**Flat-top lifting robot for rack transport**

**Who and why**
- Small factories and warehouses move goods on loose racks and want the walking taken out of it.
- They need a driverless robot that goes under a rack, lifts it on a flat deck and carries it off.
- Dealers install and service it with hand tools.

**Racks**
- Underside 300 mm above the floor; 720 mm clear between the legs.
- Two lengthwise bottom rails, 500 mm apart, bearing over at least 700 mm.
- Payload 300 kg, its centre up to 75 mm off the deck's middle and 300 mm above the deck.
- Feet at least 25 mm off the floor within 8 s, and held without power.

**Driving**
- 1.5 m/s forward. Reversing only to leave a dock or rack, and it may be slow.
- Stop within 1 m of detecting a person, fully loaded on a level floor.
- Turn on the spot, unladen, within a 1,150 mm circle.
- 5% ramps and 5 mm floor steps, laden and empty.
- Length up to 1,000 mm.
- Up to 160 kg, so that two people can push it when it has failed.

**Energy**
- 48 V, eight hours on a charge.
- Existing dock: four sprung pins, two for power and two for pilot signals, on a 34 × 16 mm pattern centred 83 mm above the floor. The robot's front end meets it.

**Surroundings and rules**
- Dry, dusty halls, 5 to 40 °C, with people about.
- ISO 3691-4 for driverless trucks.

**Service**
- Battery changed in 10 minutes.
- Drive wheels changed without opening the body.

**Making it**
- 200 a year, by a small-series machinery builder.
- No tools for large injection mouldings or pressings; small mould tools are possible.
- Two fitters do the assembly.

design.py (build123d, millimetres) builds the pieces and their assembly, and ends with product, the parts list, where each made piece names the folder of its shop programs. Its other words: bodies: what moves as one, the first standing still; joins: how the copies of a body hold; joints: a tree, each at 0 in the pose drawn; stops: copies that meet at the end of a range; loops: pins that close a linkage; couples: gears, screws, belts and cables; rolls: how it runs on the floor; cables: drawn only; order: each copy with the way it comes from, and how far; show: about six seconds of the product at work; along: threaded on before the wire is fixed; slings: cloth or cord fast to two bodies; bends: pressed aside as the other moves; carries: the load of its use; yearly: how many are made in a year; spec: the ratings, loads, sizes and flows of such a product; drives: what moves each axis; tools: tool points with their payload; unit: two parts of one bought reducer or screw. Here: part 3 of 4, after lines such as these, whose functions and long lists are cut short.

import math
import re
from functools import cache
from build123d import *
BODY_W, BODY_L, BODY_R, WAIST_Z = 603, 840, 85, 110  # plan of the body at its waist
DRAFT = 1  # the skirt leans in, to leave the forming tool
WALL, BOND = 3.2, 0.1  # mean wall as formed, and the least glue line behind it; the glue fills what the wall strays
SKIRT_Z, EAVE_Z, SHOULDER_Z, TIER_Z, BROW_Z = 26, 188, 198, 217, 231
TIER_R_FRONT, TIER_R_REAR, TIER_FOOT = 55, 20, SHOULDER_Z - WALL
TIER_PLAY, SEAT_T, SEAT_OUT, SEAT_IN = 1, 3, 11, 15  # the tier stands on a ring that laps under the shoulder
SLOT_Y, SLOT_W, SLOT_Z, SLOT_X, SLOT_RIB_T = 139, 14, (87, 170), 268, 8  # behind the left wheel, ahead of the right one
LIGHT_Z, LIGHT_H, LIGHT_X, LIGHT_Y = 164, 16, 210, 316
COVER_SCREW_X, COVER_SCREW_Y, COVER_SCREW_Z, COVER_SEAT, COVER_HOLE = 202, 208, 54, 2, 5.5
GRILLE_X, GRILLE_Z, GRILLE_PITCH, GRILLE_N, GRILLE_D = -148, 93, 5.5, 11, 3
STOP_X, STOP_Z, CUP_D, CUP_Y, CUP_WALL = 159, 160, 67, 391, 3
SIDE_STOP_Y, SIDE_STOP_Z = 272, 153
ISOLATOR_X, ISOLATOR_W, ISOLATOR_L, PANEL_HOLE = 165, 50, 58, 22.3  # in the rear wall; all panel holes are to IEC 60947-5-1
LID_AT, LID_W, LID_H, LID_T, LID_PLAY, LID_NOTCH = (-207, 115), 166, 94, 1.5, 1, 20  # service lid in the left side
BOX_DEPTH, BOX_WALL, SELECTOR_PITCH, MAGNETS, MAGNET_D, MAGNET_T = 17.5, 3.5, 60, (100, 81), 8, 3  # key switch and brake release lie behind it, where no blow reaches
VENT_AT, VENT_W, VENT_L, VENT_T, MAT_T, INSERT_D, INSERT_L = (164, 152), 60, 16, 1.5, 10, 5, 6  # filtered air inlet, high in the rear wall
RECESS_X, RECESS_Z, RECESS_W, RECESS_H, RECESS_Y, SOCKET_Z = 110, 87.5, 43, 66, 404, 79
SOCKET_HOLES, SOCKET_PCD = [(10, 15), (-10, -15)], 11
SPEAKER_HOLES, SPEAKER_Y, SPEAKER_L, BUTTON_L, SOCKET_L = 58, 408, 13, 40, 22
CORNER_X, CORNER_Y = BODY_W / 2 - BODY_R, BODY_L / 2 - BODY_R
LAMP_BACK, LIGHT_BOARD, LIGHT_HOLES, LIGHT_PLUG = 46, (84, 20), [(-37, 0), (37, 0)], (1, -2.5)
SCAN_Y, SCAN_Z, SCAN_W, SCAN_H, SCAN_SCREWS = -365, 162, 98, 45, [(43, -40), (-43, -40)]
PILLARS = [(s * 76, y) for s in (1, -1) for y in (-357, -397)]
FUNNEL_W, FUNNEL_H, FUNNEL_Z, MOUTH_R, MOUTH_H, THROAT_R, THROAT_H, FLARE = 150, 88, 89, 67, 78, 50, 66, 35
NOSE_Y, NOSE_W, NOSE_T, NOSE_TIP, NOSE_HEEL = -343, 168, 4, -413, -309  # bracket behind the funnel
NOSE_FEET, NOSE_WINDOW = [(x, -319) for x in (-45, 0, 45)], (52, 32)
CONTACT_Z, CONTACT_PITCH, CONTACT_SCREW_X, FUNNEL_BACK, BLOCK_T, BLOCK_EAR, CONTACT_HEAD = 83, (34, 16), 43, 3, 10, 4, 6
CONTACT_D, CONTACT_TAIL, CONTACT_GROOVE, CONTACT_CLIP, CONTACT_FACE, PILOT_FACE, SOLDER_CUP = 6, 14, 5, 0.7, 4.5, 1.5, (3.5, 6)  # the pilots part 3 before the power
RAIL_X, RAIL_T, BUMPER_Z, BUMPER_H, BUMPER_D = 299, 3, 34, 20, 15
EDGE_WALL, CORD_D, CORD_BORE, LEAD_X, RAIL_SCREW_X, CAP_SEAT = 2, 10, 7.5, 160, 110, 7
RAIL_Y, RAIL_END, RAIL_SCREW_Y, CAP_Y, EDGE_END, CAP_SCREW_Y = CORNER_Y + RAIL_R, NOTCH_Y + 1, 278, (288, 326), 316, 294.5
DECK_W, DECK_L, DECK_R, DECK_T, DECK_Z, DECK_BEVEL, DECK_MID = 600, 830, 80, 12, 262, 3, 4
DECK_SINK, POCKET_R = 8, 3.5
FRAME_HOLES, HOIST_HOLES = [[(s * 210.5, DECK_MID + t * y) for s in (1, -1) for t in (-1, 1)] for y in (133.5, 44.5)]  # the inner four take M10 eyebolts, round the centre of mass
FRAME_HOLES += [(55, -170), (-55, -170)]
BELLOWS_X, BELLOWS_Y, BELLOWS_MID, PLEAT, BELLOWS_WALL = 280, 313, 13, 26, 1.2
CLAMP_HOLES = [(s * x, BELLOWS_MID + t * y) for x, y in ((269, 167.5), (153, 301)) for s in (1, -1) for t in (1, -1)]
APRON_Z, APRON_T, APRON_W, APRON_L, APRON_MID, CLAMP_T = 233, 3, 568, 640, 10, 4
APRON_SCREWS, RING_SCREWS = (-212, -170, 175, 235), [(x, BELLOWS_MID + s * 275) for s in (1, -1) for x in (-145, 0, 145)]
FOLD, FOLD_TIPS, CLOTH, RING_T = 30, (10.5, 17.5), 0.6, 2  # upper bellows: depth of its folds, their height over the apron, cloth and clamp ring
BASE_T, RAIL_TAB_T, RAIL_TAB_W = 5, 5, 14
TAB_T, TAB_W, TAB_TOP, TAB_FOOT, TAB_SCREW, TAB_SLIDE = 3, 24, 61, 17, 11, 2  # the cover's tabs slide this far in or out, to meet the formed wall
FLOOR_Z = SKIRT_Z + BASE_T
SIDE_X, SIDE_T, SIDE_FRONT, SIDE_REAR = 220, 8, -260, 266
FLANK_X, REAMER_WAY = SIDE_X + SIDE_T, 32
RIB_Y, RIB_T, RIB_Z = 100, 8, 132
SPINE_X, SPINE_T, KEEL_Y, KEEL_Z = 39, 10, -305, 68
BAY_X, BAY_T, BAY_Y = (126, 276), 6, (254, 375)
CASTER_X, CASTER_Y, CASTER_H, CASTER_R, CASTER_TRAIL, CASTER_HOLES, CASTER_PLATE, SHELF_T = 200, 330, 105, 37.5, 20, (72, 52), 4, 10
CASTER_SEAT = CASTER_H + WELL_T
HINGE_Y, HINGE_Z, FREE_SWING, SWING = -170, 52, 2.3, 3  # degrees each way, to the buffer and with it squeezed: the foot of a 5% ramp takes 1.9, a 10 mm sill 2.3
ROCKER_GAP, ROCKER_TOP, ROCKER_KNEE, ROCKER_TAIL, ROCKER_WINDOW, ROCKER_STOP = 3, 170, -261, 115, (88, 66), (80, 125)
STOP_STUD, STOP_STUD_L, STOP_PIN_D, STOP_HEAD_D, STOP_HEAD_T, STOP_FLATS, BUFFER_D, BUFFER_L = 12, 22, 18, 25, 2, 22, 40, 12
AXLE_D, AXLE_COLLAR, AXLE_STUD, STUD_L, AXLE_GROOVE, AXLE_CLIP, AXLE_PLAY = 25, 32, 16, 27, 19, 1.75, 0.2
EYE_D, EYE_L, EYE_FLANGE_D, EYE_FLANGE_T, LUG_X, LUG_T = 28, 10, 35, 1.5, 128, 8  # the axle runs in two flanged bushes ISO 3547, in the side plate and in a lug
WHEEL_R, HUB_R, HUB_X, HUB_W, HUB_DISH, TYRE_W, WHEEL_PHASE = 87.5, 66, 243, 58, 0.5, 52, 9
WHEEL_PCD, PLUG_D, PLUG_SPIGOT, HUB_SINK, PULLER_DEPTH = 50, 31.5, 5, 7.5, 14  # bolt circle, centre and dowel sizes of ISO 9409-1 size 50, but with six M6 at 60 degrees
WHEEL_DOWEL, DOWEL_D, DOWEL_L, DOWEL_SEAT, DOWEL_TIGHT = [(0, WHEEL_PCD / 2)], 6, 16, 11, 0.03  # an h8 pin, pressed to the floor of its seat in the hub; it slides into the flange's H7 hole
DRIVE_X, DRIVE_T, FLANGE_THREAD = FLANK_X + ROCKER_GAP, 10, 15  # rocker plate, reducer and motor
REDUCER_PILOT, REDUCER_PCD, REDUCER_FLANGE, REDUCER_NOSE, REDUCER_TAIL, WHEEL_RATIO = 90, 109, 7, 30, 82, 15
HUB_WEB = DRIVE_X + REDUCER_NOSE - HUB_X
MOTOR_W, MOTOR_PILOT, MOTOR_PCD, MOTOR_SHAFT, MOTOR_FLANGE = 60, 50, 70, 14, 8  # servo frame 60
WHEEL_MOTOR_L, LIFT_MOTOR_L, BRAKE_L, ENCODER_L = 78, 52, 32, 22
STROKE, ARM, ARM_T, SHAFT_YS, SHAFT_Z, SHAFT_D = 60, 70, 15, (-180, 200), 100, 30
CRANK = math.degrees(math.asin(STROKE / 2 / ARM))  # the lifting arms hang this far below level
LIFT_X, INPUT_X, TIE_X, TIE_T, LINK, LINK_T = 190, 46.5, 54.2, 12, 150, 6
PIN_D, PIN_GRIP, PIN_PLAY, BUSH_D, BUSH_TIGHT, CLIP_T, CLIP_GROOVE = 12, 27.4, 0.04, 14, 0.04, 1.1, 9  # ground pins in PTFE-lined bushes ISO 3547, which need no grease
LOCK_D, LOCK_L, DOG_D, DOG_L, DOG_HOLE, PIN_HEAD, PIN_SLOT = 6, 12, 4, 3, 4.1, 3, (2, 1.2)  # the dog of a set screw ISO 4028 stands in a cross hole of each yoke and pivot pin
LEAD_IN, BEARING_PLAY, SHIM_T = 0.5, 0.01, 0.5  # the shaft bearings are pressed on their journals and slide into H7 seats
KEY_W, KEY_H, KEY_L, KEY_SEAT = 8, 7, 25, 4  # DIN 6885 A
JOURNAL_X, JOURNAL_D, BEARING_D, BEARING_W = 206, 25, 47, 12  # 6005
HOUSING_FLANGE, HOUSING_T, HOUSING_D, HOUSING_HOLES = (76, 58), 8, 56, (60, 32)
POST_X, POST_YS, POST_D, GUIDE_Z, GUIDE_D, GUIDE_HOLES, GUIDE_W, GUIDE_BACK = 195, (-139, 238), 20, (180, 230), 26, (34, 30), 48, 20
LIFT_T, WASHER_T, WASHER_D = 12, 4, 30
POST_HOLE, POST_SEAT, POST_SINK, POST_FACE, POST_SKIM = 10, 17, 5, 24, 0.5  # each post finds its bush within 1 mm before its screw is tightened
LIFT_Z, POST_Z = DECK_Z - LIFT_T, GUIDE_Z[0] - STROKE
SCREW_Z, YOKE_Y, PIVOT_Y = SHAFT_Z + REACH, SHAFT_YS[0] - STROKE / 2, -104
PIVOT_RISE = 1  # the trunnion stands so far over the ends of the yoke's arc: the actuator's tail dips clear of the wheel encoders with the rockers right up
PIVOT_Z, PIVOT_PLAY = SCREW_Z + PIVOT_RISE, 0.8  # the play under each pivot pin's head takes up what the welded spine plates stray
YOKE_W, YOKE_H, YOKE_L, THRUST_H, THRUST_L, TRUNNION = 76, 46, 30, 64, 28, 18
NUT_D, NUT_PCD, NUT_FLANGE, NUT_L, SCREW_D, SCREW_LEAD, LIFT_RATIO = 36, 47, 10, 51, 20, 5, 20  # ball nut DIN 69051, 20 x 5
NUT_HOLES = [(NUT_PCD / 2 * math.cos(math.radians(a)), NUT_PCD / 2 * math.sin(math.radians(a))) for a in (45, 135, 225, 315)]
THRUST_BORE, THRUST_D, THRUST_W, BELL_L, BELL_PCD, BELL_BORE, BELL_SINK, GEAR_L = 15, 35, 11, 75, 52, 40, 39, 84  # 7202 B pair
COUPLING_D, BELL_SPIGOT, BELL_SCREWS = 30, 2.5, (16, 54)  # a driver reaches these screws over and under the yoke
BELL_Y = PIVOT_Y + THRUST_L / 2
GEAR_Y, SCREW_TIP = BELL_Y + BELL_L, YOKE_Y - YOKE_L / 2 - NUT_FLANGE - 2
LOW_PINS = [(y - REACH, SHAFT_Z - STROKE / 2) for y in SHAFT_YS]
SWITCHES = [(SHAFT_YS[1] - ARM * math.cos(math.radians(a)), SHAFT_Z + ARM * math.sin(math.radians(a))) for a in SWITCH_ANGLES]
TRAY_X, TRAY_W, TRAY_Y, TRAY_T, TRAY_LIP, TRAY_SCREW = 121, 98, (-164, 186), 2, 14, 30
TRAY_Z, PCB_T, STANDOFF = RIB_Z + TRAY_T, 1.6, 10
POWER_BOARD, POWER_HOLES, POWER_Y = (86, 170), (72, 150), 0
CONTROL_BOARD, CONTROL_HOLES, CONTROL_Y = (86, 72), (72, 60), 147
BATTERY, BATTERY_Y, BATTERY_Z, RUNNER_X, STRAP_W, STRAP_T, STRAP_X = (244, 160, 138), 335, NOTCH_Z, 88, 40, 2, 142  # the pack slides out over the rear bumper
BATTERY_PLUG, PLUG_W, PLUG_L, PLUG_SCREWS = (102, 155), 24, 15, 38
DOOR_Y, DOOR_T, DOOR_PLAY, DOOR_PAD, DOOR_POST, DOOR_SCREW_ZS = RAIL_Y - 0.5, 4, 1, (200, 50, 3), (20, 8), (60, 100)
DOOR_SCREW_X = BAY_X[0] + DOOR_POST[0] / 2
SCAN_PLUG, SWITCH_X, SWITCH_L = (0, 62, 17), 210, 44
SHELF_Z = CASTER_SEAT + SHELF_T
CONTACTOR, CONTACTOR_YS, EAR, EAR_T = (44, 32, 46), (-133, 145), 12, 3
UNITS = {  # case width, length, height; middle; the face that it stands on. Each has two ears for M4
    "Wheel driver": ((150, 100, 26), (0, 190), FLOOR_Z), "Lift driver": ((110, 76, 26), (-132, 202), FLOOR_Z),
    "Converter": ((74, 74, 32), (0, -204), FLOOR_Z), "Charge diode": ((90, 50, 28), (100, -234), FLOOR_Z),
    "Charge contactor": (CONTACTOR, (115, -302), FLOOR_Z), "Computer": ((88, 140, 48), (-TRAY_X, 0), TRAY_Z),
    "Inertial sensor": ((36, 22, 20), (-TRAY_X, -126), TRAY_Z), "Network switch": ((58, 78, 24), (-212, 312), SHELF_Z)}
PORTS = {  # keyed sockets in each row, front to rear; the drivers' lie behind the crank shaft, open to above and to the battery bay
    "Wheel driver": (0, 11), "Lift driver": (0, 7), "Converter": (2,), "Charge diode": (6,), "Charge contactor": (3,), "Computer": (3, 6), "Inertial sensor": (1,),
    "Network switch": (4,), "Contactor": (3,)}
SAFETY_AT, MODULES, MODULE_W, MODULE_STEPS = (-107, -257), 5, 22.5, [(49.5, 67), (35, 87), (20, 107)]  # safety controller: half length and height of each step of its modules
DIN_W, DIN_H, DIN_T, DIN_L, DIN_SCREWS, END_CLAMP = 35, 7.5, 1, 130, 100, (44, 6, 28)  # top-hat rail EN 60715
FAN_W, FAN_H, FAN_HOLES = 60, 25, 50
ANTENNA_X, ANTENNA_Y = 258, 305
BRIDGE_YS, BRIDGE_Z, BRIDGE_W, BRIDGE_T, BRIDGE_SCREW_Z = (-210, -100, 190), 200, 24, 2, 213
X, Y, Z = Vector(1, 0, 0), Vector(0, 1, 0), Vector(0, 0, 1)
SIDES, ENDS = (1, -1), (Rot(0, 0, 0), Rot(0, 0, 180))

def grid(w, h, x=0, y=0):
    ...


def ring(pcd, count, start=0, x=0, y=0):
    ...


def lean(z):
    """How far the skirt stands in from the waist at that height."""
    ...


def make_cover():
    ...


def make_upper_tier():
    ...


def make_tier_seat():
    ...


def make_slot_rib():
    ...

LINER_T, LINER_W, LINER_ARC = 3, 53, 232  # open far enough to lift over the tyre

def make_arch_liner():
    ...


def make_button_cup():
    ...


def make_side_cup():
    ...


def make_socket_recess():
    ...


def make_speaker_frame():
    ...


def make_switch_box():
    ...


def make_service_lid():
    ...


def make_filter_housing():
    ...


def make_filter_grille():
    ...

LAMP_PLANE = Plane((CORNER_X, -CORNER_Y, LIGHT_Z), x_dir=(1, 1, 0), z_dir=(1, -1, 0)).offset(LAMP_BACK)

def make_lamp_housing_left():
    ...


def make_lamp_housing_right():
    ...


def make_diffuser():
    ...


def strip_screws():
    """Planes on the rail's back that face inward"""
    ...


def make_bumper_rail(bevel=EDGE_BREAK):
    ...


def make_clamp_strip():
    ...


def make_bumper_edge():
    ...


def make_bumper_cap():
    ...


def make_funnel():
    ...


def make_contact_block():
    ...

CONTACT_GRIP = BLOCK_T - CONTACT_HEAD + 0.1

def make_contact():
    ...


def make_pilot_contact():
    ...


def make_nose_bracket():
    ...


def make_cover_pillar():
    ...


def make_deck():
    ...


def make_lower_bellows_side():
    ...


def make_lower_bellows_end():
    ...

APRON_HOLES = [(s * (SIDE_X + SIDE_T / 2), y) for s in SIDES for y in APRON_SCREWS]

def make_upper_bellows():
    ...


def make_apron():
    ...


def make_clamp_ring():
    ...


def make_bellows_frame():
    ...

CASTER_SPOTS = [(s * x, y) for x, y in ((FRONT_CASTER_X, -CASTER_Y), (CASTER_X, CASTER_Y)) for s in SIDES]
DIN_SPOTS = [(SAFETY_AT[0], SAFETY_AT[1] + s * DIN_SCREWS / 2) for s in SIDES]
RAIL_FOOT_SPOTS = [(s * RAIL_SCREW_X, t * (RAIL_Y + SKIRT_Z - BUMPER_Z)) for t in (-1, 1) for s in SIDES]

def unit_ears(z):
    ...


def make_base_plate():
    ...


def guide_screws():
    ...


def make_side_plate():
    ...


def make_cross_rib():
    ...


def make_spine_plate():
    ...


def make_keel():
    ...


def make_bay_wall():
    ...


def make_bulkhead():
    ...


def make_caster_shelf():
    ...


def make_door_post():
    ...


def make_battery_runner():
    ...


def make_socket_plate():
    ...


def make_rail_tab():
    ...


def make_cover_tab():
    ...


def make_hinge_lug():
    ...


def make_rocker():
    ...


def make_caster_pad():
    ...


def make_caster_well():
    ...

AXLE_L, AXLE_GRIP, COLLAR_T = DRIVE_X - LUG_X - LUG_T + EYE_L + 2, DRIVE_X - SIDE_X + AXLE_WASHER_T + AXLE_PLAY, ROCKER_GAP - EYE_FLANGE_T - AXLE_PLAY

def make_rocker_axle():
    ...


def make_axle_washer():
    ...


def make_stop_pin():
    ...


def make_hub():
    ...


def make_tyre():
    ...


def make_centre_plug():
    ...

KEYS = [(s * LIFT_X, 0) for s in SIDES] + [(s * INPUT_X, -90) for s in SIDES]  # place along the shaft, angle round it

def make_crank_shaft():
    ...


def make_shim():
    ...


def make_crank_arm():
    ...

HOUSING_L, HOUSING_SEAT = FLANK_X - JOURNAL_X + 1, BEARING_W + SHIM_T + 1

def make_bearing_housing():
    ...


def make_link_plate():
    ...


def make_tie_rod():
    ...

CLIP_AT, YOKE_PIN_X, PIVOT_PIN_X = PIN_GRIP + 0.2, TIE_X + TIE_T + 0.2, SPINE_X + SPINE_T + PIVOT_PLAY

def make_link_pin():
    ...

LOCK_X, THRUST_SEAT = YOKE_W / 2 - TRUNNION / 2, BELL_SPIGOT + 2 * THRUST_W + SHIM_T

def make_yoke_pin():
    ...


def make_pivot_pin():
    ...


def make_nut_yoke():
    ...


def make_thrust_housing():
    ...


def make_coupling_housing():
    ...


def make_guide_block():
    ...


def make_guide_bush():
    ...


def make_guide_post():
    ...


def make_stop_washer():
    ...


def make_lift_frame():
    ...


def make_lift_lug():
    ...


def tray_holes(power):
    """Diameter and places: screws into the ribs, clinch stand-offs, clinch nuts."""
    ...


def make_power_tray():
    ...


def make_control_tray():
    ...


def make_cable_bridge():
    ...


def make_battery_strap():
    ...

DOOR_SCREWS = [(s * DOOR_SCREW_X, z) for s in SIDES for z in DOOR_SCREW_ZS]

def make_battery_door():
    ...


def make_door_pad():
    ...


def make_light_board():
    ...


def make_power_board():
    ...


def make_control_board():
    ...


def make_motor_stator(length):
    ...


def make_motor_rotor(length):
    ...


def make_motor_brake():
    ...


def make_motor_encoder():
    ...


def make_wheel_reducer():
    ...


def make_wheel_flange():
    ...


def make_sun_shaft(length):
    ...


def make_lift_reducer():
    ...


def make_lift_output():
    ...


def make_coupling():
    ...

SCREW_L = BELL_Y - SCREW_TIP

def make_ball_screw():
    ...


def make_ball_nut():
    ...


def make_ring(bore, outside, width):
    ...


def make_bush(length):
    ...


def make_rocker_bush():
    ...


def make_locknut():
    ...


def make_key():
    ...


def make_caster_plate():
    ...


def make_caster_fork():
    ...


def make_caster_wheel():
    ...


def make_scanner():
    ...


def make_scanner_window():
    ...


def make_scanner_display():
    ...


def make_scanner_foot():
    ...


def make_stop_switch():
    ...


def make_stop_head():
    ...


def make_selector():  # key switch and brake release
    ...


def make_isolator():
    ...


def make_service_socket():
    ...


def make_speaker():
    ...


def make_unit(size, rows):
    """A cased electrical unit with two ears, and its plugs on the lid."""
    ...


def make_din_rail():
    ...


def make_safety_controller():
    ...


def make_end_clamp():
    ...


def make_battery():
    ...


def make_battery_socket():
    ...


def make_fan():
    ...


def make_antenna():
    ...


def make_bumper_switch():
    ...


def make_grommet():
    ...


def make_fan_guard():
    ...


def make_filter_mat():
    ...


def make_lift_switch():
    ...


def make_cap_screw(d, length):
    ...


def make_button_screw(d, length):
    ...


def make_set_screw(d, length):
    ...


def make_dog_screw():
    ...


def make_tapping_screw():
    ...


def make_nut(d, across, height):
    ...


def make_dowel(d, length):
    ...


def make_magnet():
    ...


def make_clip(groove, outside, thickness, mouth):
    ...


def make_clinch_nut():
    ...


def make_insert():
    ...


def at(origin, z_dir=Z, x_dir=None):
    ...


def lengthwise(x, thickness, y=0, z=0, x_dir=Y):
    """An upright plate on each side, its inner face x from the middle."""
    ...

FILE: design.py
def on(place, spots, z=0, flip=False):
    """Places for fasteners on a face of a piece that stands at place."""
    return [place * Location((x, y, z), (180 * flip, 0, 0)) for x, y in spots]


def skirt_places(end_x, side_y, out, z):
    """Four places on the ends and four on the sides, out from the tabs' faces."""
    return [end * p for end in ENDS for s in SIDES for p in (at((s * end_x, -RAIL_Y - out, z), -Y), at((s * (RAIL_X + out), -side_y, z), s * X, s * Y))]


def cover_screw_places():
    return skirt_places(COVER_SCREW_X, COVER_SCREW_Y, COVER_SEAT, COVER_SCREW_Z)


def on_skirt(out, half, along, z):
    """A place on a flat of the skirt's outside, half from the middle at the waist; its z points out, its y up the wall."""
    across = Z.cross(out)
    return at(out * (half - lean(z)) + across * along + Z * z, out, across) * Rot(-DRAFT, 0, 0)


def copies(piece, places):
    return [place * piece for place in places]


HERE = Location()
DRIVES = [at((s * DRIVE_X, 0, WHEEL_R), s * X) for s in SIDES]
WHEEL_MOTORS = [p * Pos(0, 0, -REDUCER_TAIL) for p in DRIVES]
FLANGES = [at((s * DRIVE_X, 0, WHEEL_R), s * X, s * Y) * Rot(0, 0, WHEEL_PHASE) for s in SIDES]
HUBS = [p * Pos(0, 0, HUB_X - DRIVE_X) for p in FLANGES]
CASTERS = [Pos(*spot) for spot in CASTER_SPOTS]
AXLES = [at((s * DRIVE_X, HINGE_Y, HINGE_Z), s * X, -Z) for s in SIDES]
STOP_PINS = [at((s * FLANK_X, *ROCKER_STOP), s * X) for s in SIDES]
SHAFTS = [at((0, y, SHAFT_Z), X, -Y) * Rot(0, 0, CRANK) for y in SHAFT_YS]
ARMS = [p * Location((0, 0, along - ARM_T / 2), (0, 0, angle)) for p in SHAFTS for along, angle in KEYS]
HOUSINGS = [at((s * FLANK_X, y, SHAFT_Z), -s * X) for y in SHAFT_YS for s in SIDES]
LINKS = [(s, y, z) for y, z in LOW_PINS for s in SIDES]
TIE_YS = [y - STROKE / 2 for y in SHAFT_YS]
PINS = [at((s * (LIFT_X - PIN_GRIP / 2), y, z + rise), -s * X, Y if rise else -Z) for rise in (0, LINK) for s, y, z in LINKS]
PINS += [at((s * YOKE_PIN_X, TIE_YS[1], SCREW_Z), s * X, -Z) for s in SIDES]
POSTS = [Location((s * POST_X, y, 0), (0, 0, 90 - 90 * s)) for s in SIDES for y in POST_YS]
AFT = Vector(0, PIVOT_Y - YOKE_Y, PIVOT_RISE).normalized()  # along the ball screw, toward its motor
YOKE, THRUST = at((0, YOKE_Y, SCREW_Z), -AFT), at((0, PIVOT_Y, PIVOT_Z), -AFT)
BELL, GEAR = [THRUST * Pos(0, 0, PIVOT_Y - y) for y in (BELL_Y, GEAR_Y)]
LIFT_MOTOR = GEAR * Location((0, 0, -GEAR_L), (0, 0, 90))
TRAYS = [Pos(s * TRAY_X, 0, RIB_Z) for s in SIDES]
PCB_Z = RIB_Z + STANDOFF
BLOCK = at((0, NOSE_Y - FUNNEL_BACK, CONTACT_Z), -Y)
SCANNER = Pos(0, SCAN_Y, SCAN_Z)
LINER = Location((BODY_W / 2 - lean(WHEEL_R) - WALL - BOND, 0, WHEEL_R), (0, -DRAFT, 0)) * at((0, 0, 0), X) * Rot(0, 0, 90 - LINER_ARC / 2)
CUPS = [Pos(STOP_X, 0), Location(((BODY_W - BODY_L) / 2, SIDE_STOP_Y, 0), (0, 0, 90)), ENDS[1] * Pos(-ISOLATOR_X, 0)]
BUTTONS = [p * at((0, -CUP_Y, z), -Y) for p, z in zip(CUPS, (STOP_Z, SIDE_STOP_Z, STOP_Z))]
LID, VENT = on_skirt(X, BODY_W / 2, *LID_AT), on_skirt(Y, BODY_L / 2, *VENT_AT) * Pos(0, 0, -WALL - BOND)
SELECTORS = on(LID, [(s * SELECTOR_PITCH / 2, 0) for s in SIDES], -BOX_DEPTH)
FAN, FAN_SPOTS = VENT * at((0, 0, -VENT_L), -Z), grid(FAN_HOLES, FAN_HOLES)
SAFETY = Pos(*SAFETY_AT, FLOOR_Z + DIN_H)
SOCKET, SPEAKER = at((RECESS_X, -RECESS_Y, SOCKET_Z), -Y), at((GRILLE_X, -SPEAKER_Y, GRILLE_Z), Y)
LAMPS = [end * at((s * LAMP_PLANE.origin.X, LAMP_PLANE.origin.Y, LIGHT_Z), Vector(s, -1, 0).normalized(), Vector(1, s, 0)) * Pos(0, 0, -PCB_T) for s in SIDES for end in ENDS]
HANDS = [end * Rot(0, 90 - 90 * s, 0) for s in SIDES for end in ENDS]  # front left, rear right, front right, rear left
BELLOWS_SIDES = [Location((s * BELLOWS_X, BELLOWS_MID, 0), (0, 0, -90 * s)) for s in SIDES]
BELLOWS_ENDS = [Location((0, BELLOWS_MID + s * BELLOWS_Y, 0), (0, 0, 90 - 90 * s)) for s in SIDES]
TABS, RAIL_TABS = skirt_places(COVER_SCREW_X, COVER_SCREW_Y, 0, 0), skirt_places(RAIL_SCREW_X, RAIL_SCREW_Y, -RAIL_TAB_T, 0)[1::2]
RAIL_FEET = [end * Pos(s * RAIL_SCREW_X, -RAIL_Y - SKIRT_Z, FLOOR_Z) for end in ENDS for s in SIDES]  # two tabs are welded to each rail and screwed from below, so a bumper comes off whole
RAIL_SCREWS = skirt_places(RAIL_SCREW_X, RAIL_SCREW_Y, RAIL_T, BUMPER_Z)[1::2]
DOOR, DRAWER = at((0, DOOR_Y, 0), Y, -X), at((BATTERY_PLUG[0], BAY_Y[0] - BAY_T, BATTERY_PLUG[1]), -Y)
POWER_SPOTS, PILOT_SPOTS = grid(*CONTACT_PITCH)[1::2], grid(*CONTACT_PITCH)[::2]
RING_Z = APRON_Z + APRON_T + CLOTH


def unit(name):
    size, middle, face = UNITS[name]
    return Pos(*middle, face) * make_unit(size, PORTS[name])


if __name__ == "__main__":
    assembly = Compound(children=[
        Location((0, 0, SKIRT_Z)) * make_base_plate(),  # Base plate-1
        *copies(make_side_plate(), lengthwise(SIDE_X, SIDE_T)),  # Side plate
        *copies(make_cross_rib(), [at((0, s * RIB_Y + RIB_T / 2, 0), -Y) for s in (-1, 1)]),  # Cross rib
        *copies(make_spine_plate(), lengthwise(SPINE_X, SPINE_T)),  # Spine plate
        *copies(make_keel(), lengthwise(SPINE_X, SPINE_T)),  # Keel
        *copies(make_bay_wall(), [p for x in (BAY_X[0], BAY_X[1] - BAY_T) for p in lengthwise(x, BAY_T, sum(BAY_Y) / 2, (FLOOR_Z + CASTER_SEAT) / 2)]),  # Bay wall
        *copies(make_bulkhead(), [at((s * sum(BAY_X) / 2, BAY_Y[0] + BAY_T, (FLOOR_Z + CASTER_SEAT) / 2), -Y) for s in SIDES]),  # Bulkhead
        *copies(make_caster_shelf(), [Pos(0, 0, CASTER_SEAT), at((0, 0, SHELF_Z), -Z, -X)]),  # Caster shelf
        *copies(make_door_post(), [at((s * DOOR_SCREW_X, DOOR_Y, 0), -Y) for s in SIDES]),  # Door post
        *copies(make_battery_runner(), lengthwise(RUNNER_X, BAY_T)),  # Battery runner
        at((0, BAY_Y[0], 0), -Y) * make_socket_plate(),  # Socket plate-1
        *copies(make_rail_tab(), RAIL_TABS + RAIL_FEET),  # Rail tab
        *copies(make_cover_tab(), TABS),  # Cover tab
        *copies(make_button_screw(4, 8), [p * at((0, SKIRT_Z, -TAB_SCREW), -Y) for p in TABS]),  # Tab screw
        *copies(make_hinge_lug(), lengthwise(LUG_X, LUG_T)),  # Hinge lug
        *copies(make_rocker_bush(), [at((s * x, HINGE_Y, HINGE_Z), s * X) for x in (FLANK_X, LUG_X + LUG_T) for s in SIDES]),  # Rocker bush
        *copies(make_rocker(), lengthwise(DRIVE_X, DRIVE_T)),  # Rocker
        *copies(make_caster_pad(), [p * Pos(0, 0, CASTER_SEAT) for p in CASTERS[:2]]),  # Caster pad
        *copies(make_rocker_axle(), AXLES),  # Rocker axle
        *copies(make_nut(AXLE_STUD, 24, 14.8), [p * Pos(0, 0, DRIVE_T) for p in AXLES]),  # Axle nut
        *copies(make_axle_washer(), [at((s * SIDE_X, HINGE_Y, HINGE_Z), -s * X) for s in SIDES]),  # Axle washer
        *copies(make_clip(AXLE_GROOVE, 37, AXLE_CLIP, 15.9), [p * Pos(0, 0, -AXLE_GRIP - AXLE_CLIP) for p in AXLES]),  # Axle clip
        *copies(make_caster_well(), [p * at((0, 0, CASTER_H), -Z) for p in CASTERS]),  # Caster well
        *copies(make_caster_plate(), CASTERS),  # Caster plate
        *copies(make_caster_fork(), CASTERS),  # Caster fork
        *copies(make_caster_wheel(), [p * at((0, CASTER_TRAIL, CASTER_R), s * X) for p in CASTERS for s in SIDES]),  # Caster wheel
        *copies(make_cap_screw(8, 14), [q for p in CASTERS for q in on(p, grid(*CASTER_HOLES), CASTER_H - CASTER_PLATE, True)]),  # Caster screw
        *copies(make_stop_pin(), STOP_PINS),  # Stop pin
        *copies(make_ring(STOP_PIN_D, BUFFER_D, BUFFER_L), STOP_PINS),  # Rocker buffer
        *copies(make_nut(STOP_STUD, 18, 10.8), [p * at((0, 0, -SIDE_T), -Z) for p in STOP_PINS]),  # Stop nut
        *copies(make_wheel_reducer(), DRIVES),  # Wheel reducer
        *copies(make_wheel_flange(), FLANGES),  # Wheel flange
        *copies(make_sun_shaft(REDUCER_TAIL - 12.5), WHEEL_MOTORS),  # Wheel sun shaft
        *copies(make_cap_screw(5, 16), [q for p in DRIVES for q in on(p, ring(REDUCER_PCD, 8, 22.5), -REDUCER_FLANGE, True)]),  # Reducer screw
        *copies(make_motor_stator(WHEEL_MOTOR_L), WHEEL_MOTORS),  # Wheel stator
        *copies(make_motor_rotor(WHEEL_MOTOR_L), WHEEL_MOTORS),  # Wheel rotor
        *copies(make_motor_brake(), [p * Pos(0, 0, -WHEEL_MOTOR_L) for p in WHEEL_MOTORS]),  # Wheel brake
        *copies(make_motor_encoder(), [p * Pos(0, 0, -WHEEL_MOTOR_L - BRAKE_L) for p in WHEEL_MOTORS]),  # Wheel encoder
        *copies(make_cap_screw(5, 16), [q for p in (*WHEEL_MOTORS, LIFT_MOTOR) for q in on(p, ring(MOTOR_PCD, 4, 45), -MOTOR_FLANGE, True)]),  # Motor screw
        *copies(make_dowel(DOWEL_D, DOWEL_L), [q for p in HUBS for q in on(p, WHEEL_DOWEL, HUB_WEB + DOWEL_SEAT - DOWEL_L)]),  # Wheel dowel
        *copies(make_hub(), HUBS),  # Hub
        *copies(make_tyre(), HUBS),  # Tyre
        *copies(make_centre_plug(), [p * Pos(0, 0, HUB_WEB) for p in HUBS]),  # Centre plug
        *copies(make_cap_screw(6, 45), [q for p in HUBS for q in on(p, ring(WHEEL_PCD, 6), HUB_W - HUB_SINK)]),  # Wheel screw
        *copies(make_crank_shaft(), SHAFTS),  # Crank shaft
        *copies(make_crank_arm(), ARMS),  # Crank arm
        *copies(make_key(), [p * at((SHAFT_D / 2 - KEY_SEAT, 0, ARM_T / 2), X, Z) for p in ARMS]),  # Key
        *copies(make_set_screw(6, 10), [p * at((0.01 - SHAFT_D / 2 - 10, 0, ARM_T / 2), -X) for p in ARMS]),  # Arm set screw
        *copies(make_shim(), [p * Pos(0, 0, HOUSING_L - HOUSING_SEAT) for p in HOUSINGS]),  # Shim
        *copies(make_bearing_housing(), HOUSINGS),  # Bearing housing
        *copies(make_ring(JOURNAL_D, 32, BEARING_W), [p * Pos(0, 0, HOUSING_L - BEARING_W - 1) for p in HOUSINGS]),  # Shaft bearing inner
        *copies(make_ring(32.1, BEARING_D, BEARING_W), [p * Pos(0, 0, HOUSING_L - BEARING_W - 1) for p in HOUSINGS]),  # Shaft bearing outer
        *copies(make_cap_screw(6, 16), [q for p in HOUSINGS for q in on(p, grid(*HOUSING_HOLES), -HOUSING_T, True)]),  # Housing screw
        *copies(make_link_plate(), [at((s * (LIFT_X - dx), y, z + LINK / 2), -s * X, Z) for s, y, z in LINKS for dx in (-PIN_GRIP / 2, PIN_GRIP / 2 - LINK_T)]),  # Link plate
        *copies(make_tie_rod(), lengthwise(TIE_X, TIE_T, sum(TIE_YS) / 2, SCREW_Z)),  # Tie rod
        *copies(make_link_pin(), PINS),  # Link pin
        *copies(make_clip(CLIP_GROOVE, 18.5, CLIP_T, 7.6), [p * Pos(0, 0, -CLIP_AT - CLIP_T) for p in PINS]),  # Clip
        *copies(make_bush(ARM_T), [p * Pos(ARM, 0) for p in ARMS] + [at((s * LIFT_X - ARM_T / 2, y, z + LINK), X) for s, y, z in LINKS]),  # Long bush
        *copies(make_bush(SPINE_T), [p for x, y, z in ((SPINE_X, PIVOT_Y, PIVOT_Z), *[(TIE_X + 1, y, SCREW_Z) for y in TIE_YS]) for p in lengthwise(x, SPINE_T, y, z)]),  # Short bush
        YOKE * make_nut_yoke(),  # Nut yoke-1
        YOKE * Pos(0, 0, YOKE_L / 2) * make_ball_nut(),  # Ball nut-1
        *copies(make_cap_screw(6, 20), on(YOKE, NUT_HOLES, YOKE_L / 2 + NUT_FLANGE)),  # Ball nut screw
        *copies(make_yoke_pin(), [YOKE * at((s * YOKE_PIN_X, 0, 0), s * X, -Z) for s in SIDES]),  # Yoke pin
        *copies(make_pivot_pin(), [THRUST * at((s * PIVOT_PIN_X, 0, 0), s * X, -Z) for s in SIDES]),  # Pivot pin
        *copies(make_dog_screw(), [p * at((s * LOCK_X, (PIN_D - PIN_PLAY) / 2 + LOCK_L - DOG_L, 0), Y) for p in (YOKE, THRUST) for s in SIDES]),  # Pin set screw
        THRUST * make_thrust_housing(),  # Thrust housing-1
        *copies(make_ring(THRUST_BORE, 22, THRUST_W), [BELL * Pos(0, 0, BELL_SPIGOT + k * THRUST_W) for k in (1, 0)]),  # Thrust bearing inner
        *copies(make_ring(22.1, THRUST_D, THRUST_W), [BELL * Pos(0, 0, BELL_SPIGOT + k * THRUST_W) for k in (1, 0)]),  # Thrust bearing outer
        BELL * Pos(0, 0, THRUST_SEAT - SHIM_T) * make_ring(25, THRUST_D - 0.1, SHIM_T),  # Thrust shim-1
        BELL * make_ball_screw(),  # Ball screw-1
        BELL * Location((0, 0, BELL_SPIGOT), (180, 0, 0)) * make_locknut(),  # Locknut-1
        BELL * Rot(180, 0, 0) * make_coupling_housing(),  # Coupling housing-1
        GEAR * make_coupling(),  # Coupling-1
        GEAR * make_lift_reducer(),  # Lift reducer-1
        GEAR * make_lift_output(),  # Lift output-1
        LIFT_MOTOR * make_sun_shaft(GEAR_L - 30.5),  # Lift sun shaft-1
        *copies(make_cap_screw(5, 40), on(THRUST, grid(*BELL_SCREWS), THRUST_L / 2)),  # Actuator screw
        *copies(make_cap_screw(5, 45), on(GEAR, ring(BELL_PCD, 4, 45), BELL_L - BELL_SINK)),  # Gear screw
        LIFT_MOTOR * make_motor_stator(LIFT_MOTOR_L),  # Lift stator-1
        LIFT_MOTOR * make_motor_rotor(LIFT_MOTOR_L),  # Lift rotor-1
        LIFT_MOTOR * Pos(0, 0, -LIFT_MOTOR_L) * make_motor_brake(),  # Lift brake-1
        LIFT_MOTOR * Pos(0, 0, -LIFT_MOTOR_L - BRAKE_L) * make_motor_encoder(),  # Lift encoder-1
        *copies(make_guide_block(), [p * Pos(0, 0, GUIDE_Z[0]) for p in POSTS]),  # Guide block
        *copies(make_guide_bush(), [p * Pos(0, 0, GUIDE_Z[0]) for p in POSTS]),  # Guide bush
        *copies(make_cap_screw(6, 20), [at((s * FLANK_X, y, z), s * X) for s in SIDES for y, z in guide_screws()]),  # Guide screw
        *copies(make_guide_post(), [p * Pos(0, 0, POST_Z) for p in POSTS]),  # Guide post
        *copies(make_button_screw(8, 16), [p * Pos(0, 0, DECK_Z - POST_SINK) for p in POSTS]),  # Post screw
        *copies(make_stop_washer(), [p * Pos(0, 0, POST_Z - WASHER_T) for p in POSTS] + [BELL * Pos(0, 0, SCREW_L)]),  # Stop washer
        *copies(make_cap_screw(8, 16), [p * at((0, 0, POST_Z - WASHER_T), -Z) for p in POSTS] + [BELL * Pos(0, 0, SCREW_L + WASHER_T)]),  # Stop screw
        Location((0, 0, LIFT_Z)) * make_lift_frame(),  # Lift frame-1
        *copies(make_lift_lug(), [at((s * LIFT_X - ARM_T / 2, y, z + LINK), X) for s, y, z in LINKS]),  # Lift lug
        *copies(make_lift_switch(), [at((-SWITCH_X, y, z), -X) for y, z in SWITCHES]),  # Lift switch
        *copies(make_nut(12, 18, 6), [at((-x, y, z), way) for x, way in ((FLANK_X, -X), (SIDE_X, X)) for y, z in SWITCHES]),  # Switch nut
        Location((0, 0, DECK_Z)) * make_deck(),  # Deck-1
        *copies(make_cap_screw(6, 16), on(HERE, FRAME_HOLES, DECK_Z + DECK_T - DECK_SINK)),  # Deck screw
        *copies(make_cap_screw(4, 8), on(HERE, CLAMP_HOLES, DECK_Z + DECK_T - DECK_SINK)),  # Bellows screw
        Location((0, 0, DECK_Z - CLOTH - CLAMP_T)) * make_bellows_frame(),  # Bellows frame-1
        Location((0, 0, APRON_Z)) * make_apron(),  # Apron-1
        Location((0, 0, RING_Z)) * make_clamp_ring(),  # Clamp ring-1
        *copies(make_cap_screw(4, 12), on(HERE, APRON_HOLES, RING_Z + RING_T)),  # Apron screw
        *copies(make_button_screw(4, 8), on(HERE, RING_SCREWS, RING_Z + RING_T)),  # Ring screw
        *copies(make_lower_bellows_side(), [p * Pos(0, 0, TIER_Z) for p in BELLOWS_SIDES]),  # Lower bellows side
        *copies(make_lower_bellows_end(), [p * Pos(0, 0, TIER_Z) for p in BELLOWS_ENDS]),  # Lower bellows end
        Location((0, 0, APRON_Z + APRON_T)) * make_upper_bellows(),  # Upper bellows-1
        HERE * make_cover(),  # Cover-1
        HERE * make_upper_tier(),  # Upper tier-1
        Location((0, 0, TIER_FOOT - BOND - SEAT_T)) * make_tier_seat(),  # Tier seat-1
        *copies(make_slot_rib(), [at((0, s * (SLOT_Y + SLOT_RIB_T / 2), 0), -s * Y, s * X) for s in SIDES]),  # Slot rib
        *copies(make_button_screw(4, 8), cover_screw_places() + on(HERE, PILLARS, SHOULDER_Z - WALL + COVER_SEAT)),  # Cover screw
        *copies(make_arch_liner(), [end * LINER for end in ENDS]),  # Arch liner
        *copies(make_button_cup(), CUPS[::2]),  # Button cup
        CUPS[1] * make_side_cup(),  # Side cup-1
        *copies(make_stop_switch(), BUTTONS[:2]),  # Stop switch
        *copies(make_stop_head(), BUTTONS[:2]),  # Stop button
        BUTTONS[2] * make_isolator(),  # Isolator-1
        LID * make_switch_box(),  # Switch box-1
        *copies(make_magnet(), on(LID, grid(*MAGNETS), -LID_T - MAGNET_T)),  # Magnet
        LID * Pos(0, 0, -LID_T) * make_service_lid(),  # Service lid-1
        SELECTORS[0] * make_selector(),  # Key switch-1
        SELECTORS[1] * make_selector(),  # Release switch-1
        *copies(make_nut(22, 27, 5), [*[p * Pos(0, 0, -CUP_WALL - 5) for p in BUTTONS[:2]], BUTTONS[2], *[p * Pos(0, 0, -BOX_WALL - 5) for p in SELECTORS]]),  # Panel nut
        Location((RECESS_X, 0, 0)) * make_socket_recess(),  # Socket recess-1
        SOCKET * make_service_socket(),  # Service socket-1
        *copies(make_tapping_screw(), on(SOCKET, SOCKET_HOLES, 2)),  # Socket screw
        Location((GRILLE_X, 0, 0)) * make_speaker_frame(),  # Speaker frame-1
        SPEAKER * make_speaker(),  # Speaker-1
        *copies(make_tapping_screw(), on(SPEAKER, grid(SPEAKER_HOLES, SPEAKER_HOLES + 12), 2)),  # Speaker screw
        *copies(make_lamp_housing_left(), ENDS),  # Lamp housing left
        *copies(make_lamp_housing_right(), ENDS),  # Lamp housing right
        *copies(make_diffuser(), [Pos(0, 0, LIGHT_Z) * p * Pos(CORNER_X, -CORNER_Y) for p in HANDS]),  # Diffuser
        *copies(make_light_board(), LAMPS),  # Light board
        *copies(make_tapping_screw(), [q for p in LAMPS for q in on(p, LIGHT_HOLES, 0, True)]),  # Light screw
        *copies(make_bumper_rail(), [p * Pos(0, 0, BUMPER_Z) for p in ENDS]),  # Bumper rail
        *copies(make_grommet(), [at((LEAD_X, -s * RAIL_Y, BUMPER_Z), -s * Y) for s in SIDES]),  # Grommet
        *copies(make_bumper_edge(), [p * Pos(0, 0, BUMPER_Z) for p in ENDS]),  # Bumper edge

        *copies(make_clamp_strip(), [p * Pos(0, 0, BUMPER_Z) for p in ENDS]),  # Clamp strip
        *copies(make_button_screw(3, 6), [p * Pos(0, 0, BUMPER_Z) * plane.location for p in ENDS for plane in strip_screws()]),  # Strip screw
        *copies(make_bumper_switch(), [p * Pos(0, 0, BUMPER_Z) for p in ENDS]),  # Bumper switch
        *copies(make_bumper_cap(), [Pos(0, 0, BUMPER_Z) * p for p in HANDS]),  # Bumper cap
        *copies(make_cap_screw(3, 10), [Pos(0, 0, BUMPER_Z) * p * at((RAIL_X + RAIL_T + CAP_SEAT, -CAP_SCREW_Y, 0), X) for p in HANDS]),  # Bumper cap screw
        *copies(make_button_screw(4, 8), RAIL_SCREWS),  # Rail screw
        *copies(make_button_screw(4, 10), on(HERE, RAIL_FOOT_SPOTS, SKIRT_Z, True)),  # Rail foot screw
        HERE * make_nose_bracket(),  # Nose bracket-1
        *copies(make_cap_screw(4, 8), on(HERE, NOSE_FEET, FLOOR_Z + NOSE_T)),  # Nose screw
        *copies(make_cover_pillar(), on(HERE, PILLARS, SCAN_Z)),  # Cover pillar
        *copies(make_cap_screw(4, 10), on(HERE, PILLARS, SCAN_Z - NOSE_T, True)),  # Pillar screw
        at((0, NOSE_Y, FUNNEL_Z), -Y) * make_funnel(),  # Funnel-1
        BLOCK * make_contact_block(),  # Contact block-1
        *copies(make_contact(), on(BLOCK, POWER_SPOTS, BLOCK_T - CONTACT_HEAD)),  # Contact
        *copies(make_pilot_contact(), on(BLOCK, PILOT_SPOTS, BLOCK_T - CONTACT_HEAD)),  # Pilot contact
        *copies(make_clip(CONTACT_GROOVE, 11, CONTACT_CLIP, 4.1), on(BLOCK, grid(*CONTACT_PITCH), BLOCK_T - CONTACT_HEAD - CONTACT_GRIP, True)),  # Contact clip
        *copies(make_cap_screw(4, 12), on(BLOCK, [(s * CONTACT_SCREW_X, 0) for s in SIDES], BLOCK_EAR)),  # Funnel screw
        SCANNER * make_scanner(),  # Scanner-1
        SCANNER * Pos(0, 0, SCAN_H) * make_scanner_window(),  # Scanner window-1
        SCANNER * at((0, -SCAN_W / 2 - 4, 22), -Y) * make_scanner_display(),  # Scanner display-1
        SCANNER * make_scanner_foot(),  # Scanner foot-1
        *copies(make_cap_screw(4, 45), on(SCANNER, SCAN_SCREWS, SCAN_H - 5)),  # Scanner screw
        Location((0, BATTERY_Y, BATTERY_Z)) * make_battery(),  # Battery-1
        DRAWER * make_battery_socket(),  # Battery socket-1
        *copies(make_cap_screw(4, 8), on(DRAWER, ring(PLUG_SCREWS, 2, 90), EAR_T)),  # Battery socket screw
        DOOR * make_battery_door(),  # Battery door-1
        DOOR * Pos(0, sum(DOOR_SCREW_ZS) / 2, -DOOR_PAD[2]) * make_door_pad(),  # Door pad-1
        *copies(make_button_screw(6, 12), on(DOOR, DOOR_SCREWS, DOOR_T)),  # Door screw
        Location((0, BATTERY_Y, 0)) * make_battery_strap(),  # Battery strap-1
        *copies(make_cap_screw(6, 10), [Pos(s * STRAP_X, BATTERY_Y, SHELF_Z + STRAP_T) for s in SIDES]),  # Strap screw
        TRAYS[0] * make_power_tray(),  # Power tray-1
        TRAYS[1] * make_control_tray(),  # Control tray-1
        *copies(make_cap_screw(4, 10), [q for p in TRAYS for q in on(p, tray_holes(True)[4.5], TRAY_T)]),  # Tray screw
        *copies(make_ring(3, 4.2, STANDOFF), [q for p, power in zip(TRAYS, (True, False)) for q in on(p, tray_holes(power)[4.2])]),  # Stand-off
        *copies(make_clinch_nut(), [q for p, power in zip(TRAYS, (True, False)) for q in on(p, tray_holes(power)[5.4], 0, True)]),  # Clinch nut
        Location((TRAY_X, POWER_Y, PCB_Z)) * make_power_board(),  # Power board-1
        Location((-TRAY_X, CONTROL_Y, PCB_Z)) * make_control_board(),  # Control board-1
        *copies(make_cap_screw(3, 6), [q for p, power in zip(TRAYS, (True, False)) for q in on(p, tray_holes(power)[4.2], STANDOFF + PCB_T)]),  # Board screw
        *copies(make_unit(CONTACTOR, PORTS["Contactor"]), [Pos(TRAY_X, y, TRAY_Z) for y in CONTACTOR_YS]),  # Contactor
        unit("Wheel driver"),  # Wheel driver-1
        unit("Lift driver"),  # Lift driver-1
        unit("Converter"),  # Converter-1
        unit("Charge diode"),  # Charge diode-1
        unit("Charge contactor"),  # Charge contactor-1
        unit("Computer"),  # Computer-1
        unit("Inertial sensor"),  # Inertial sensor-1
        SAFETY * make_din_rail(),  # DIN rail-1
        *copies(make_cap_screw(4, 6), on(HERE, DIN_SPOTS, FLOOR_Z + DIN_T)),  # DIN rail screw
        SAFETY * make_safety_controller(),  # Safety controller-1
        *copies(make_end_clamp(), on(SAFETY, [(0, s * (MODULES * MODULE_W + END_CLAMP[1]) / 2) for s in SIDES])),  # End clamp
        unit("Network switch"),  # Network switch-1
        *copies(make_cap_screw(4, 8), [p for z in (FLOOR_Z, SHELF_Z, TRAY_Z) for p in on(HERE, unit_ears(z), z + EAR_T)] + on(TRAYS[0], tray_holes(True)[5.4], TRAY_T + EAR_T)),  # Unit screw
        VENT * make_filter_housing(),  # Filter housing-1
        *copies(make_insert(), on(VENT, FAN_SPOTS) + on(FAN, FAN_SPOTS)),  # Insert
        VENT * make_filter_mat(),  # Filter mat-1
        VENT * make_filter_grille(),  # Filter grille-1
        *copies(make_button_screw(4, 8), on(VENT, FAN_SPOTS, VENT_T)),  # Grille screw
        FAN * make_fan(),  # Fan-1
        FAN * Pos(0, 0, FAN_H) * make_fan_guard(),  # Fan guard-1
        *copies(make_cap_screw(4, 30), on(FAN, FAN_SPOTS, FAN_H + 1)),  # Fan screw
        *copies(make_cable_bridge(), [Pos(0, y) for y in BRIDGE_YS]),  # Cable bridge
        *copies(make_cap_screw(4, 8), [at((s * (SIDE_X - BRIDGE_T), y, BRIDGE_SCREW_Z), -s * X) for s in SIDES for y in BRIDGE_YS]),  # Bridge screw
        *copies(make_antenna(), [Pos(s * ANTENNA_X, ANTENNA_Y, SHELF_Z) for s in SIDES]),  # Antenna
    ])


# ================================================================ The product
def n(piece, *numbers):
    return [f"{piece}-{k}" for k in numbers]


def run(piece, first, last):
    return n(piece, *range(first, last + 1))


def made(material, finish, *names):
    return {name: {"folder": name.lower().replace(" ", "_"), "material": material, "finish": finish} for name in names}


def bought(what, finish, grams, material="steel", **more):
    return {"bought": what, "finish": finish, "material": material, "grams": grams, **more}


def tapped(spots, d, pitch, z0, z1, male=False):
    return [{"male": male, "d": d, "pitch": pitch, "from": [x, y, z0], "to": [x, y, z1]} for x, y in spots]


def put(names, way, travel=300):
    return {"put": [names] if isinstance(names, str) else names, "from": list(way), "travel": travel}


def group(name, first, *steps):
    return {"group": name, "steps": [{"put": [first] if isinstance(first, str) else first}, *steps]}


def hinge(name, parent, body, point, axis=X, **more):
    return {"name": name, "type": "hinge", "on": parent, "moves": body, "at": list(point), "axis": list(axis), **more}


BLUE, DARK, AXIS = "#3a6299 paint", "#2b2b2d paint", [(0, 0)]
WHEEL_SERVO = "servo motor 48 V 400 W 1.27 Nm 3000 rpm, frame 60, with 24 V spring brake, two-channel encoder and fixed leads"
LIFT_SERVO = "servo motor 48 V 200 W 0.64 Nm 3000 rpm, frame 60, with 24 V spring brake and multi-turn absolute encoder"
WHEEL_GEAR = "planetary reducer 15:1, frame 90, flange output on taper bearings with lip seal, six M6 and a 6 H7 dowel hole on circle 50, centre 31.5"
LIFT_GEAR = "planetary reducer 20:1, frame 60, keyed shaft"
BALL_SCREW = "ball screw 20 x 5 with flanged nut, wipers and machined ends"
CASTER = "twin-wheel swivel castor 75 mm, 150 kg"
LIDAR = "safety laser scanner 24 V 4 W, 275 degrees"
E_STOP = "emergency stop button 22 mm, 40 mm head, two NC contacts 24 V"
THRUST_BEARING = "angular contact ball bearing 7202 B 15 x 35 x 11"
HAND_NAMES, CORNERS = ("left", "right"), ("front left", "front right", "rear left", "rear right")
LAMP_HOUSINGS = n("Lamp housing left", 1, 2) + n("Lamp housing right", 1, 2)
LOWER_BELLOWS = n("Lower bellows side", 1, 2) + n("Lower bellows end", 1, 2)

PIECES = {
    **made("mild steel S235", DARK, "Base plate", "Side plate", "Cross rib", "Spine plate", "Keel", "Bay wall", "Bulkhead", "Caster shelf", "Door post", "Battery runner", "Socket plate",
           "Rail tab", "Hinge lug", "Caster pad", "Lift frame", "Lift lug", "Bellows frame", "Bumper rail", "Nose bracket"),
    **made("structural steel S355", DARK, "Rocker"),
    **made("mild steel S235", BLUE, "Battery door", "Service lid"),
    **made("mild steel S235", "zinc steel", "Stop washer", "Battery strap", "Cover tab", "Clamp strip"),
    **made("structural steel S355", "zinc steel", "Crank arm", "Link plate", "Tie rod"),
    **made("steel C45", "blackened steel", "Crank shaft", "Rocker axle", "Stop pin", "Nut yoke"),
    **made("alloy steel 42CrMo4", "blackened steel", "Link pin", "Yoke pin", "Pivot pin"),
    **made("hardened shaft steel", "steel", "Guide post"),
    **made("stainless steel 304", "steel", "Shim"),
    **made("sintered bronze", "bronze", "Guide bush"),
    **made("brass C360", "silver", "Contact", "Pilot contact"),
    **made("aluminium 6061-T6", "aluminium", "Bearing housing", "Thrust housing", "Coupling housing", "Guide block", "Centre plug", "Cover pillar"),
    **made("aluminium 6061-T6", "#29292b anodised aluminium", "Hub"),
    **made("aluminium 6061-T6", "#58585a anodised aluminium", "Deck"),
    **made("aluminium 5052-H32", BLUE, "Apron", "Filter grille"),
    **made("aluminium 5052-H32", "aluminium", "Power tray", "Control tray", "Cable bridge", "Clamp ring"),
    **made("aluminium 3003-H14", "aluminium", "Caster well"),
    **made("ABS", BLUE, "Cover", "Upper tier", "Tier seat", "Arch liner"),
    **made("ABS", "#2b2b2d plastic", "Slot rib"),
    **made("ABS V0", "#2e2e2e plastic", "Button cup", "Funnel"),
    **made("PA12", BLUE, "Socket recess"),
    **made("PA12", "#262626 plastic", "Speaker frame", "Bumper cap", "Switch box", "Filter housing", "Side cup"),
    **made("PA12", "white plastic", "Lamp housing left", "Lamp housing right"),
    **made("acetal (POM)", "black plastic", "Contact block", "Axle washer"),
    **made("acrylic", "#10d4ff plastic", "Diffuser"),
    **made("TPU", "#333333 rubber", "Tyre"),
    **made("foam", "black rubber", "Door pad"),
    **made("rubber EPDM", "black rubber", "Bumper edge", "Lower bellows side", "Lower bellows end"),
    **made("FR4", "green plastic", "Light board", "Power board", "Control board"),
    **{name: {"bought": size} for size, names in {
        "ISO4762 M3x6": ["Board screw"], "ISO4762 M3x10": ["Bumper cap screw"], "ISO4762 M4x8": ["Unit screw", "Bellows screw", "Nose screw", "Bridge screw", "Battery socket screw"],
        "ISO4762 M4x6": ["DIN rail screw"], "ISO4762 M4x10": ["Pillar screw", "Tray screw"], "ISO4762 M4x12": ["Apron screw", "Funnel screw"],
        "ISO4762 M4x30": ["Fan screw"], "ISO4762 M4x45": ["Scanner screw"], "ISO4762 M5x16": ["Reducer screw", "Motor screw"], "ISO4762 M5x40": ["Actuator screw"], "ISO4762 M5x45": ["Gear screw"],
        "ISO4762 M6x10": ["Strap screw"], "ISO4762 M6x16": ["Housing screw", "Deck screw"],
        "ISO4762 M6x20": ["Ball nut screw", "Guide screw"], "ISO4762 M6x45": ["Wheel screw"], "ISO4762 M8x14": ["Caster screw"],
        "ISO4762 M8x16": ["Stop screw"], "ISO7380 M3x6": ["Strip screw"], "ISO7380 M4x8": ["Cover screw", "Rail screw", "Tab screw", "Ring screw", "Grille screw"],
        "ISO7380 M4x10": ["Rail foot screw"], "ISO7380 M6x12": ["Door screw"], "ISO7380 M8x16": ["Post screw"],
        "ISO4026 M6x10": ["Arm set screw"], "ISO2338 6x16": ["Wheel dowel"], "DIN6799 9": ["Clip"], "DIN6799 5": ["Contact clip"],
        "TAPPING 2.9x9.5": ["Socket screw", "Speaker screw", "Light screw"], "ISO4035 M12x1": ["Switch nut"], "ISO4032 M12": ["Stop nut"], "ISO4032 M16": ["Axle nut"],
        "STANDOFF M3x10": ["Stand-off"], "CLINCH M4": ["Clinch nut"], "INSERT M4x6": ["Insert"], "MAGNET 8x3": ["Magnet"], "BEARING 6005": ["Shaft bearing inner", "Shaft bearing outer"]}.items() for name in names},
    "Wheel stator": bought(WHEEL_SERVO, "black paint", 900, "aluminium"), "Wheel rotor": bought(WHEEL_SERVO, "steel", 450),
    "Wheel brake": bought(WHEEL_SERVO, "dark grey paint", 420), "Wheel encoder": bought(WHEEL_SERVO, "black plastic", 90, "PBT"),
    "Lift stator": bought(LIFT_SERVO, "black paint", 600, "aluminium"), "Lift rotor": bought(LIFT_SERVO, "steel", 320),
    "Lift brake": bought(LIFT_SERVO, "dark grey paint", 420), "Lift encoder": bought(LIFT_SERVO, "black plastic", 90, "PBT"),
    "Wheel reducer": bought(WHEEL_GEAR, "blackened steel", 2700, threads=tapped(ring(MOTOR_PCD, 4, 45), 5, 0.8, -REDUCER_TAIL, 12 - REDUCER_TAIL)),
    "Wheel flange": bought(WHEEL_GEAR, "steel", 1100, threads=tapped(ring(WHEEL_PCD, 6), 6, 1, REDUCER_NOSE, REDUCER_NOSE - FLANGE_THREAD)),
    "Wheel sun shaft": bought(WHEEL_GEAR, "steel", 110),
    "Lift reducer": bought(LIFT_GEAR, "blackened steel", 850, threads=tapped(ring(MOTOR_PCD, 4, 45), 5, 0.8, -GEAR_L, 12 - GEAR_L) + tapped(ring(BELL_PCD, 4, 45), 5, 0.8, 0, -11)),
    "Lift output": bought(LIFT_GEAR, "steel", 190), "Lift sun shaft": bought(LIFT_GEAR, "steel", 110),
    "Ball screw": bought(BALL_SCREW, "steel", 370, threads=tapped(AXIS, 8, 1.25, SCREW_L, SCREW_L - 16) + tapped(AXIS, THRUST_BORE, 1, BELL_SPIGOT + 2, -12, True)),
    "Ball nut": bought(BALL_SCREW, "steel", 330),
    "Thrust bearing inner": bought(THRUST_BEARING, "steel", 17), "Thrust bearing outer": bought(THRUST_BEARING, "steel", 30),
    "Locknut": bought("bearing locknut KM2 M15x1", "steel", 10, threads=tapped(AXIS, THRUST_BORE, 1, 0, 5)),
    "Coupling": bought("jaw coupling 30 x 36, keyed bores 14 and 10 with set screws, 12 Nm", "aluminium", 55, "aluminium"),
    "Key": bought("parallel key DIN 6885 A 8 x 7 x 25", "steel", 10),
    "Thrust shim": bought("shim ring DIN 988 25 x 35 x 0.5", "steel", 2),
    "Axle clip": bought("E-clip for a 19 mm groove, DIN 6799", "blackened steel", 7),
    "Pin set screw": bought("dog-point set screw M6 x 12 to ISO 4028", "blackened steel", 2, threads=tapped(AXIS, LOCK_D, 1, 0, DOG_L - LOCK_L, True)),
    "Long bush": bought("PTFE-lined wrapped steel bush 12 x 14 x 15, ISO 3547", "steel", 5), "Short bush": bought("PTFE-lined wrapped steel bush 12 x 14 x 10, ISO 3547", "steel", 3),
    "Rocker bush": bought("PTFE-lined wrapped steel bush 25 x 28 x 11.5 with flange 35, ISO 3547", "steel", 14),
    "Rocker buffer": bought("polyurethane buffer ring 18 x 40 x 12, 90 Shore A", "#b5651d rubber", 14, "rubber"),
    "Upper bellows": bought("lift-table bellows 560 x 626, one piece of PU-coated polyester cloth with tucked corners and two flanges", "black rubber", 230, "fabric"),
    "Caster plate": bought(CASTER, "zinc steel", 330), "Caster fork": bought(CASTER, "zinc steel", 480), "Caster wheel": bought(CASTER, "#8a3a1c plastic", 140, "polyurethane"),
    "Scanner": bought(LIDAR, "#1f1f21 paint", 530, "aluminium"), "Scanner window": bought(LIDAR, "#101014 plastic", 130, "PC"),
    "Scanner display": bought(LIDAR, "#45c030 plastic", 2, "PC"), "Scanner foot": bought(LIDAR, "#c8b820 paint", 8, "aluminium"),
    "Stop switch": bought(E_STOP, "#b09a1c plastic", 35, "PA6", threads=tapped(AXIS, 22, 1, 0, -16, True)), "Stop button": bought(E_STOP, "#c41e24 plastic", 15, "PA6"),
    "Key switch": bought("key switch 22 mm, off, on, reset, key free at off and on, three contacts 24 V", "black plastic", 40, "PA6", threads=tapped(AXIS, 22, 1, 0, -16, True)),
    "Release switch": bought("selector switch 22 mm, run, release, two contacts 24 V 2 A", "black plastic", 35, "PA6", threads=tapped(AXIS, 22, 1, 0, -16, True)),
    "Isolator": bought("two-pole DC isolating switch 60 V 63 A with auxiliary contact, 22 mm barrel and removable handle", "#c41e24 plastic", 190, "PA6", threads=tapped(AXIS, 22, 1, -CUP_WALL, 12, True)),
    "Panel nut": bought("panel nut M22x1", "black plastic", 3, "PA6", threads=tapped(AXIS, 22, 1, 0, 5)),
    "Service socket": bought("flanged charging socket, 3 poles, 60 V 20 A", "nickel", 40, "zinc"),
    "Speaker": bought("speaker with voice module 24 V 3 W", "black plastic", 70, "ABS"),
    "Lift switch": bought("inductive switch M12x1, 4 mm range, 24 V", "nickel", 25, "brass", threads=tapped(AXIS, 12, 1, 0, 36, True)),
    "Bumper switch": bought("hollow pressure switch cord 10 mm, 24 V, with 8k2 end resistor", "black rubber", 50, "rubber EPDM"),
    "Battery": bought("lithium-ion NMC battery pack 48 V 30 Ah in a steel case, 13S6P of 21700, with 60 A fuse, BMS protection, thermistor, precharge, enable input, CAN and drawer inlet", "#30343a paint", 10000),
    "Battery socket": bought("self-aligning drawer connector, 2 x 75 A and 6 signal contacts", "black plastic", 45, "PBT"),
    "Charge contactor": bought("DC contactor 80 V 50 A with arc blow-out, coil 24 V 2 W, with mirror contact", "black plastic", 180, "PBT"),
    "Charge diode": bought("ideal-diode module, two inputs, 80 V 40 A", "aluminium", 180, "aluminium"),
    "Contactor": bought("DC contactor 60 V 50 A, coil 24 V 2 W, with mirror contact", "black plastic", 180, "PBT"),
    "Wheel driver": bought("two-axis servo driver 48 V, 2 x 12 A, 35 A peak, soft start, CAN, SS1 and STO, 24 V logic supply, brake outputs with release input", "black paint", 700, "aluminium"),
    "Lift driver": bought("servo driver 48 V 8 A, 20 A peak, soft start, CAN, STO, 24 V logic supply, brake output", "black paint", 350, "aluminium"),
    "Converter": bought("DC-DC converter 48 V to 24 V 8 A", "aluminium", 300, "aluminium"),
    "Computer": bought("fanless navigation computer 24 V 25 W with CAN and Wi-Fi", "dark grey paint", 750, "aluminium"),
    "Inertial sensor": bought("inertial sensor, USB 5 V", "#c0651c paint", 35, "aluminium"),
    "Safety controller": bought("modular safety controller 24 V 12 W, five modules 22.5 x 99 x 114.5 for DIN rail, two channels, two encoder inputs, Ethernet", "#d8c020 plastic", 750, "PC"),
    "DIN rail": bought("top-hat rail 35 x 7.5 to EN 60715, 130 long", "zinc steel", 43), "End clamp": bought("snap-on end clamp for a 35 mm top-hat rail", "grey plastic", 7, "PA6"),
    "Network switch": bought("Ethernet switch, 4 ports, 24 V 2 W", "dark grey paint", 150),
    "Fan": bought("fan 60 x 25, 24 V 2 W", "black plastic", 60, "PBT"),
    "Fan guard": bought("finger guard 60 x 60", "zinc steel", 14),
    "Filter mat": bought("filter mat G3 for a 60 mm fan, 10 thick", "white plastic", 1, "felt"),
    "Grommet": bought("grommet for hole 8, panel 3, cable 4", "black rubber", 0.4, "rubber EPDM"),
    "Antenna": bought("Wi-Fi stub antenna with M6 stud", "black plastic", 25, "ABS", threads=tapped(AXIS, 6, 1, 0, -7, True)),
}
for name in ("Wheel screw", "Deck screw", "Bellows screw", "Rail screw", "Funnel screw", "Scanner screw", "Bumper cap screw"):
    PIECES[name]["finish"] = "blackened steel"

ON_BASE_PLATE = (("Cross rib", 2), ("Keel", 2), ("Spine plate", 2), ("Hinge lug", 2), ("Battery runner", 2), ("Bulkhead", 2), ("Bay wall", 4), ("Door post", 2), ("Rail tab", 4))
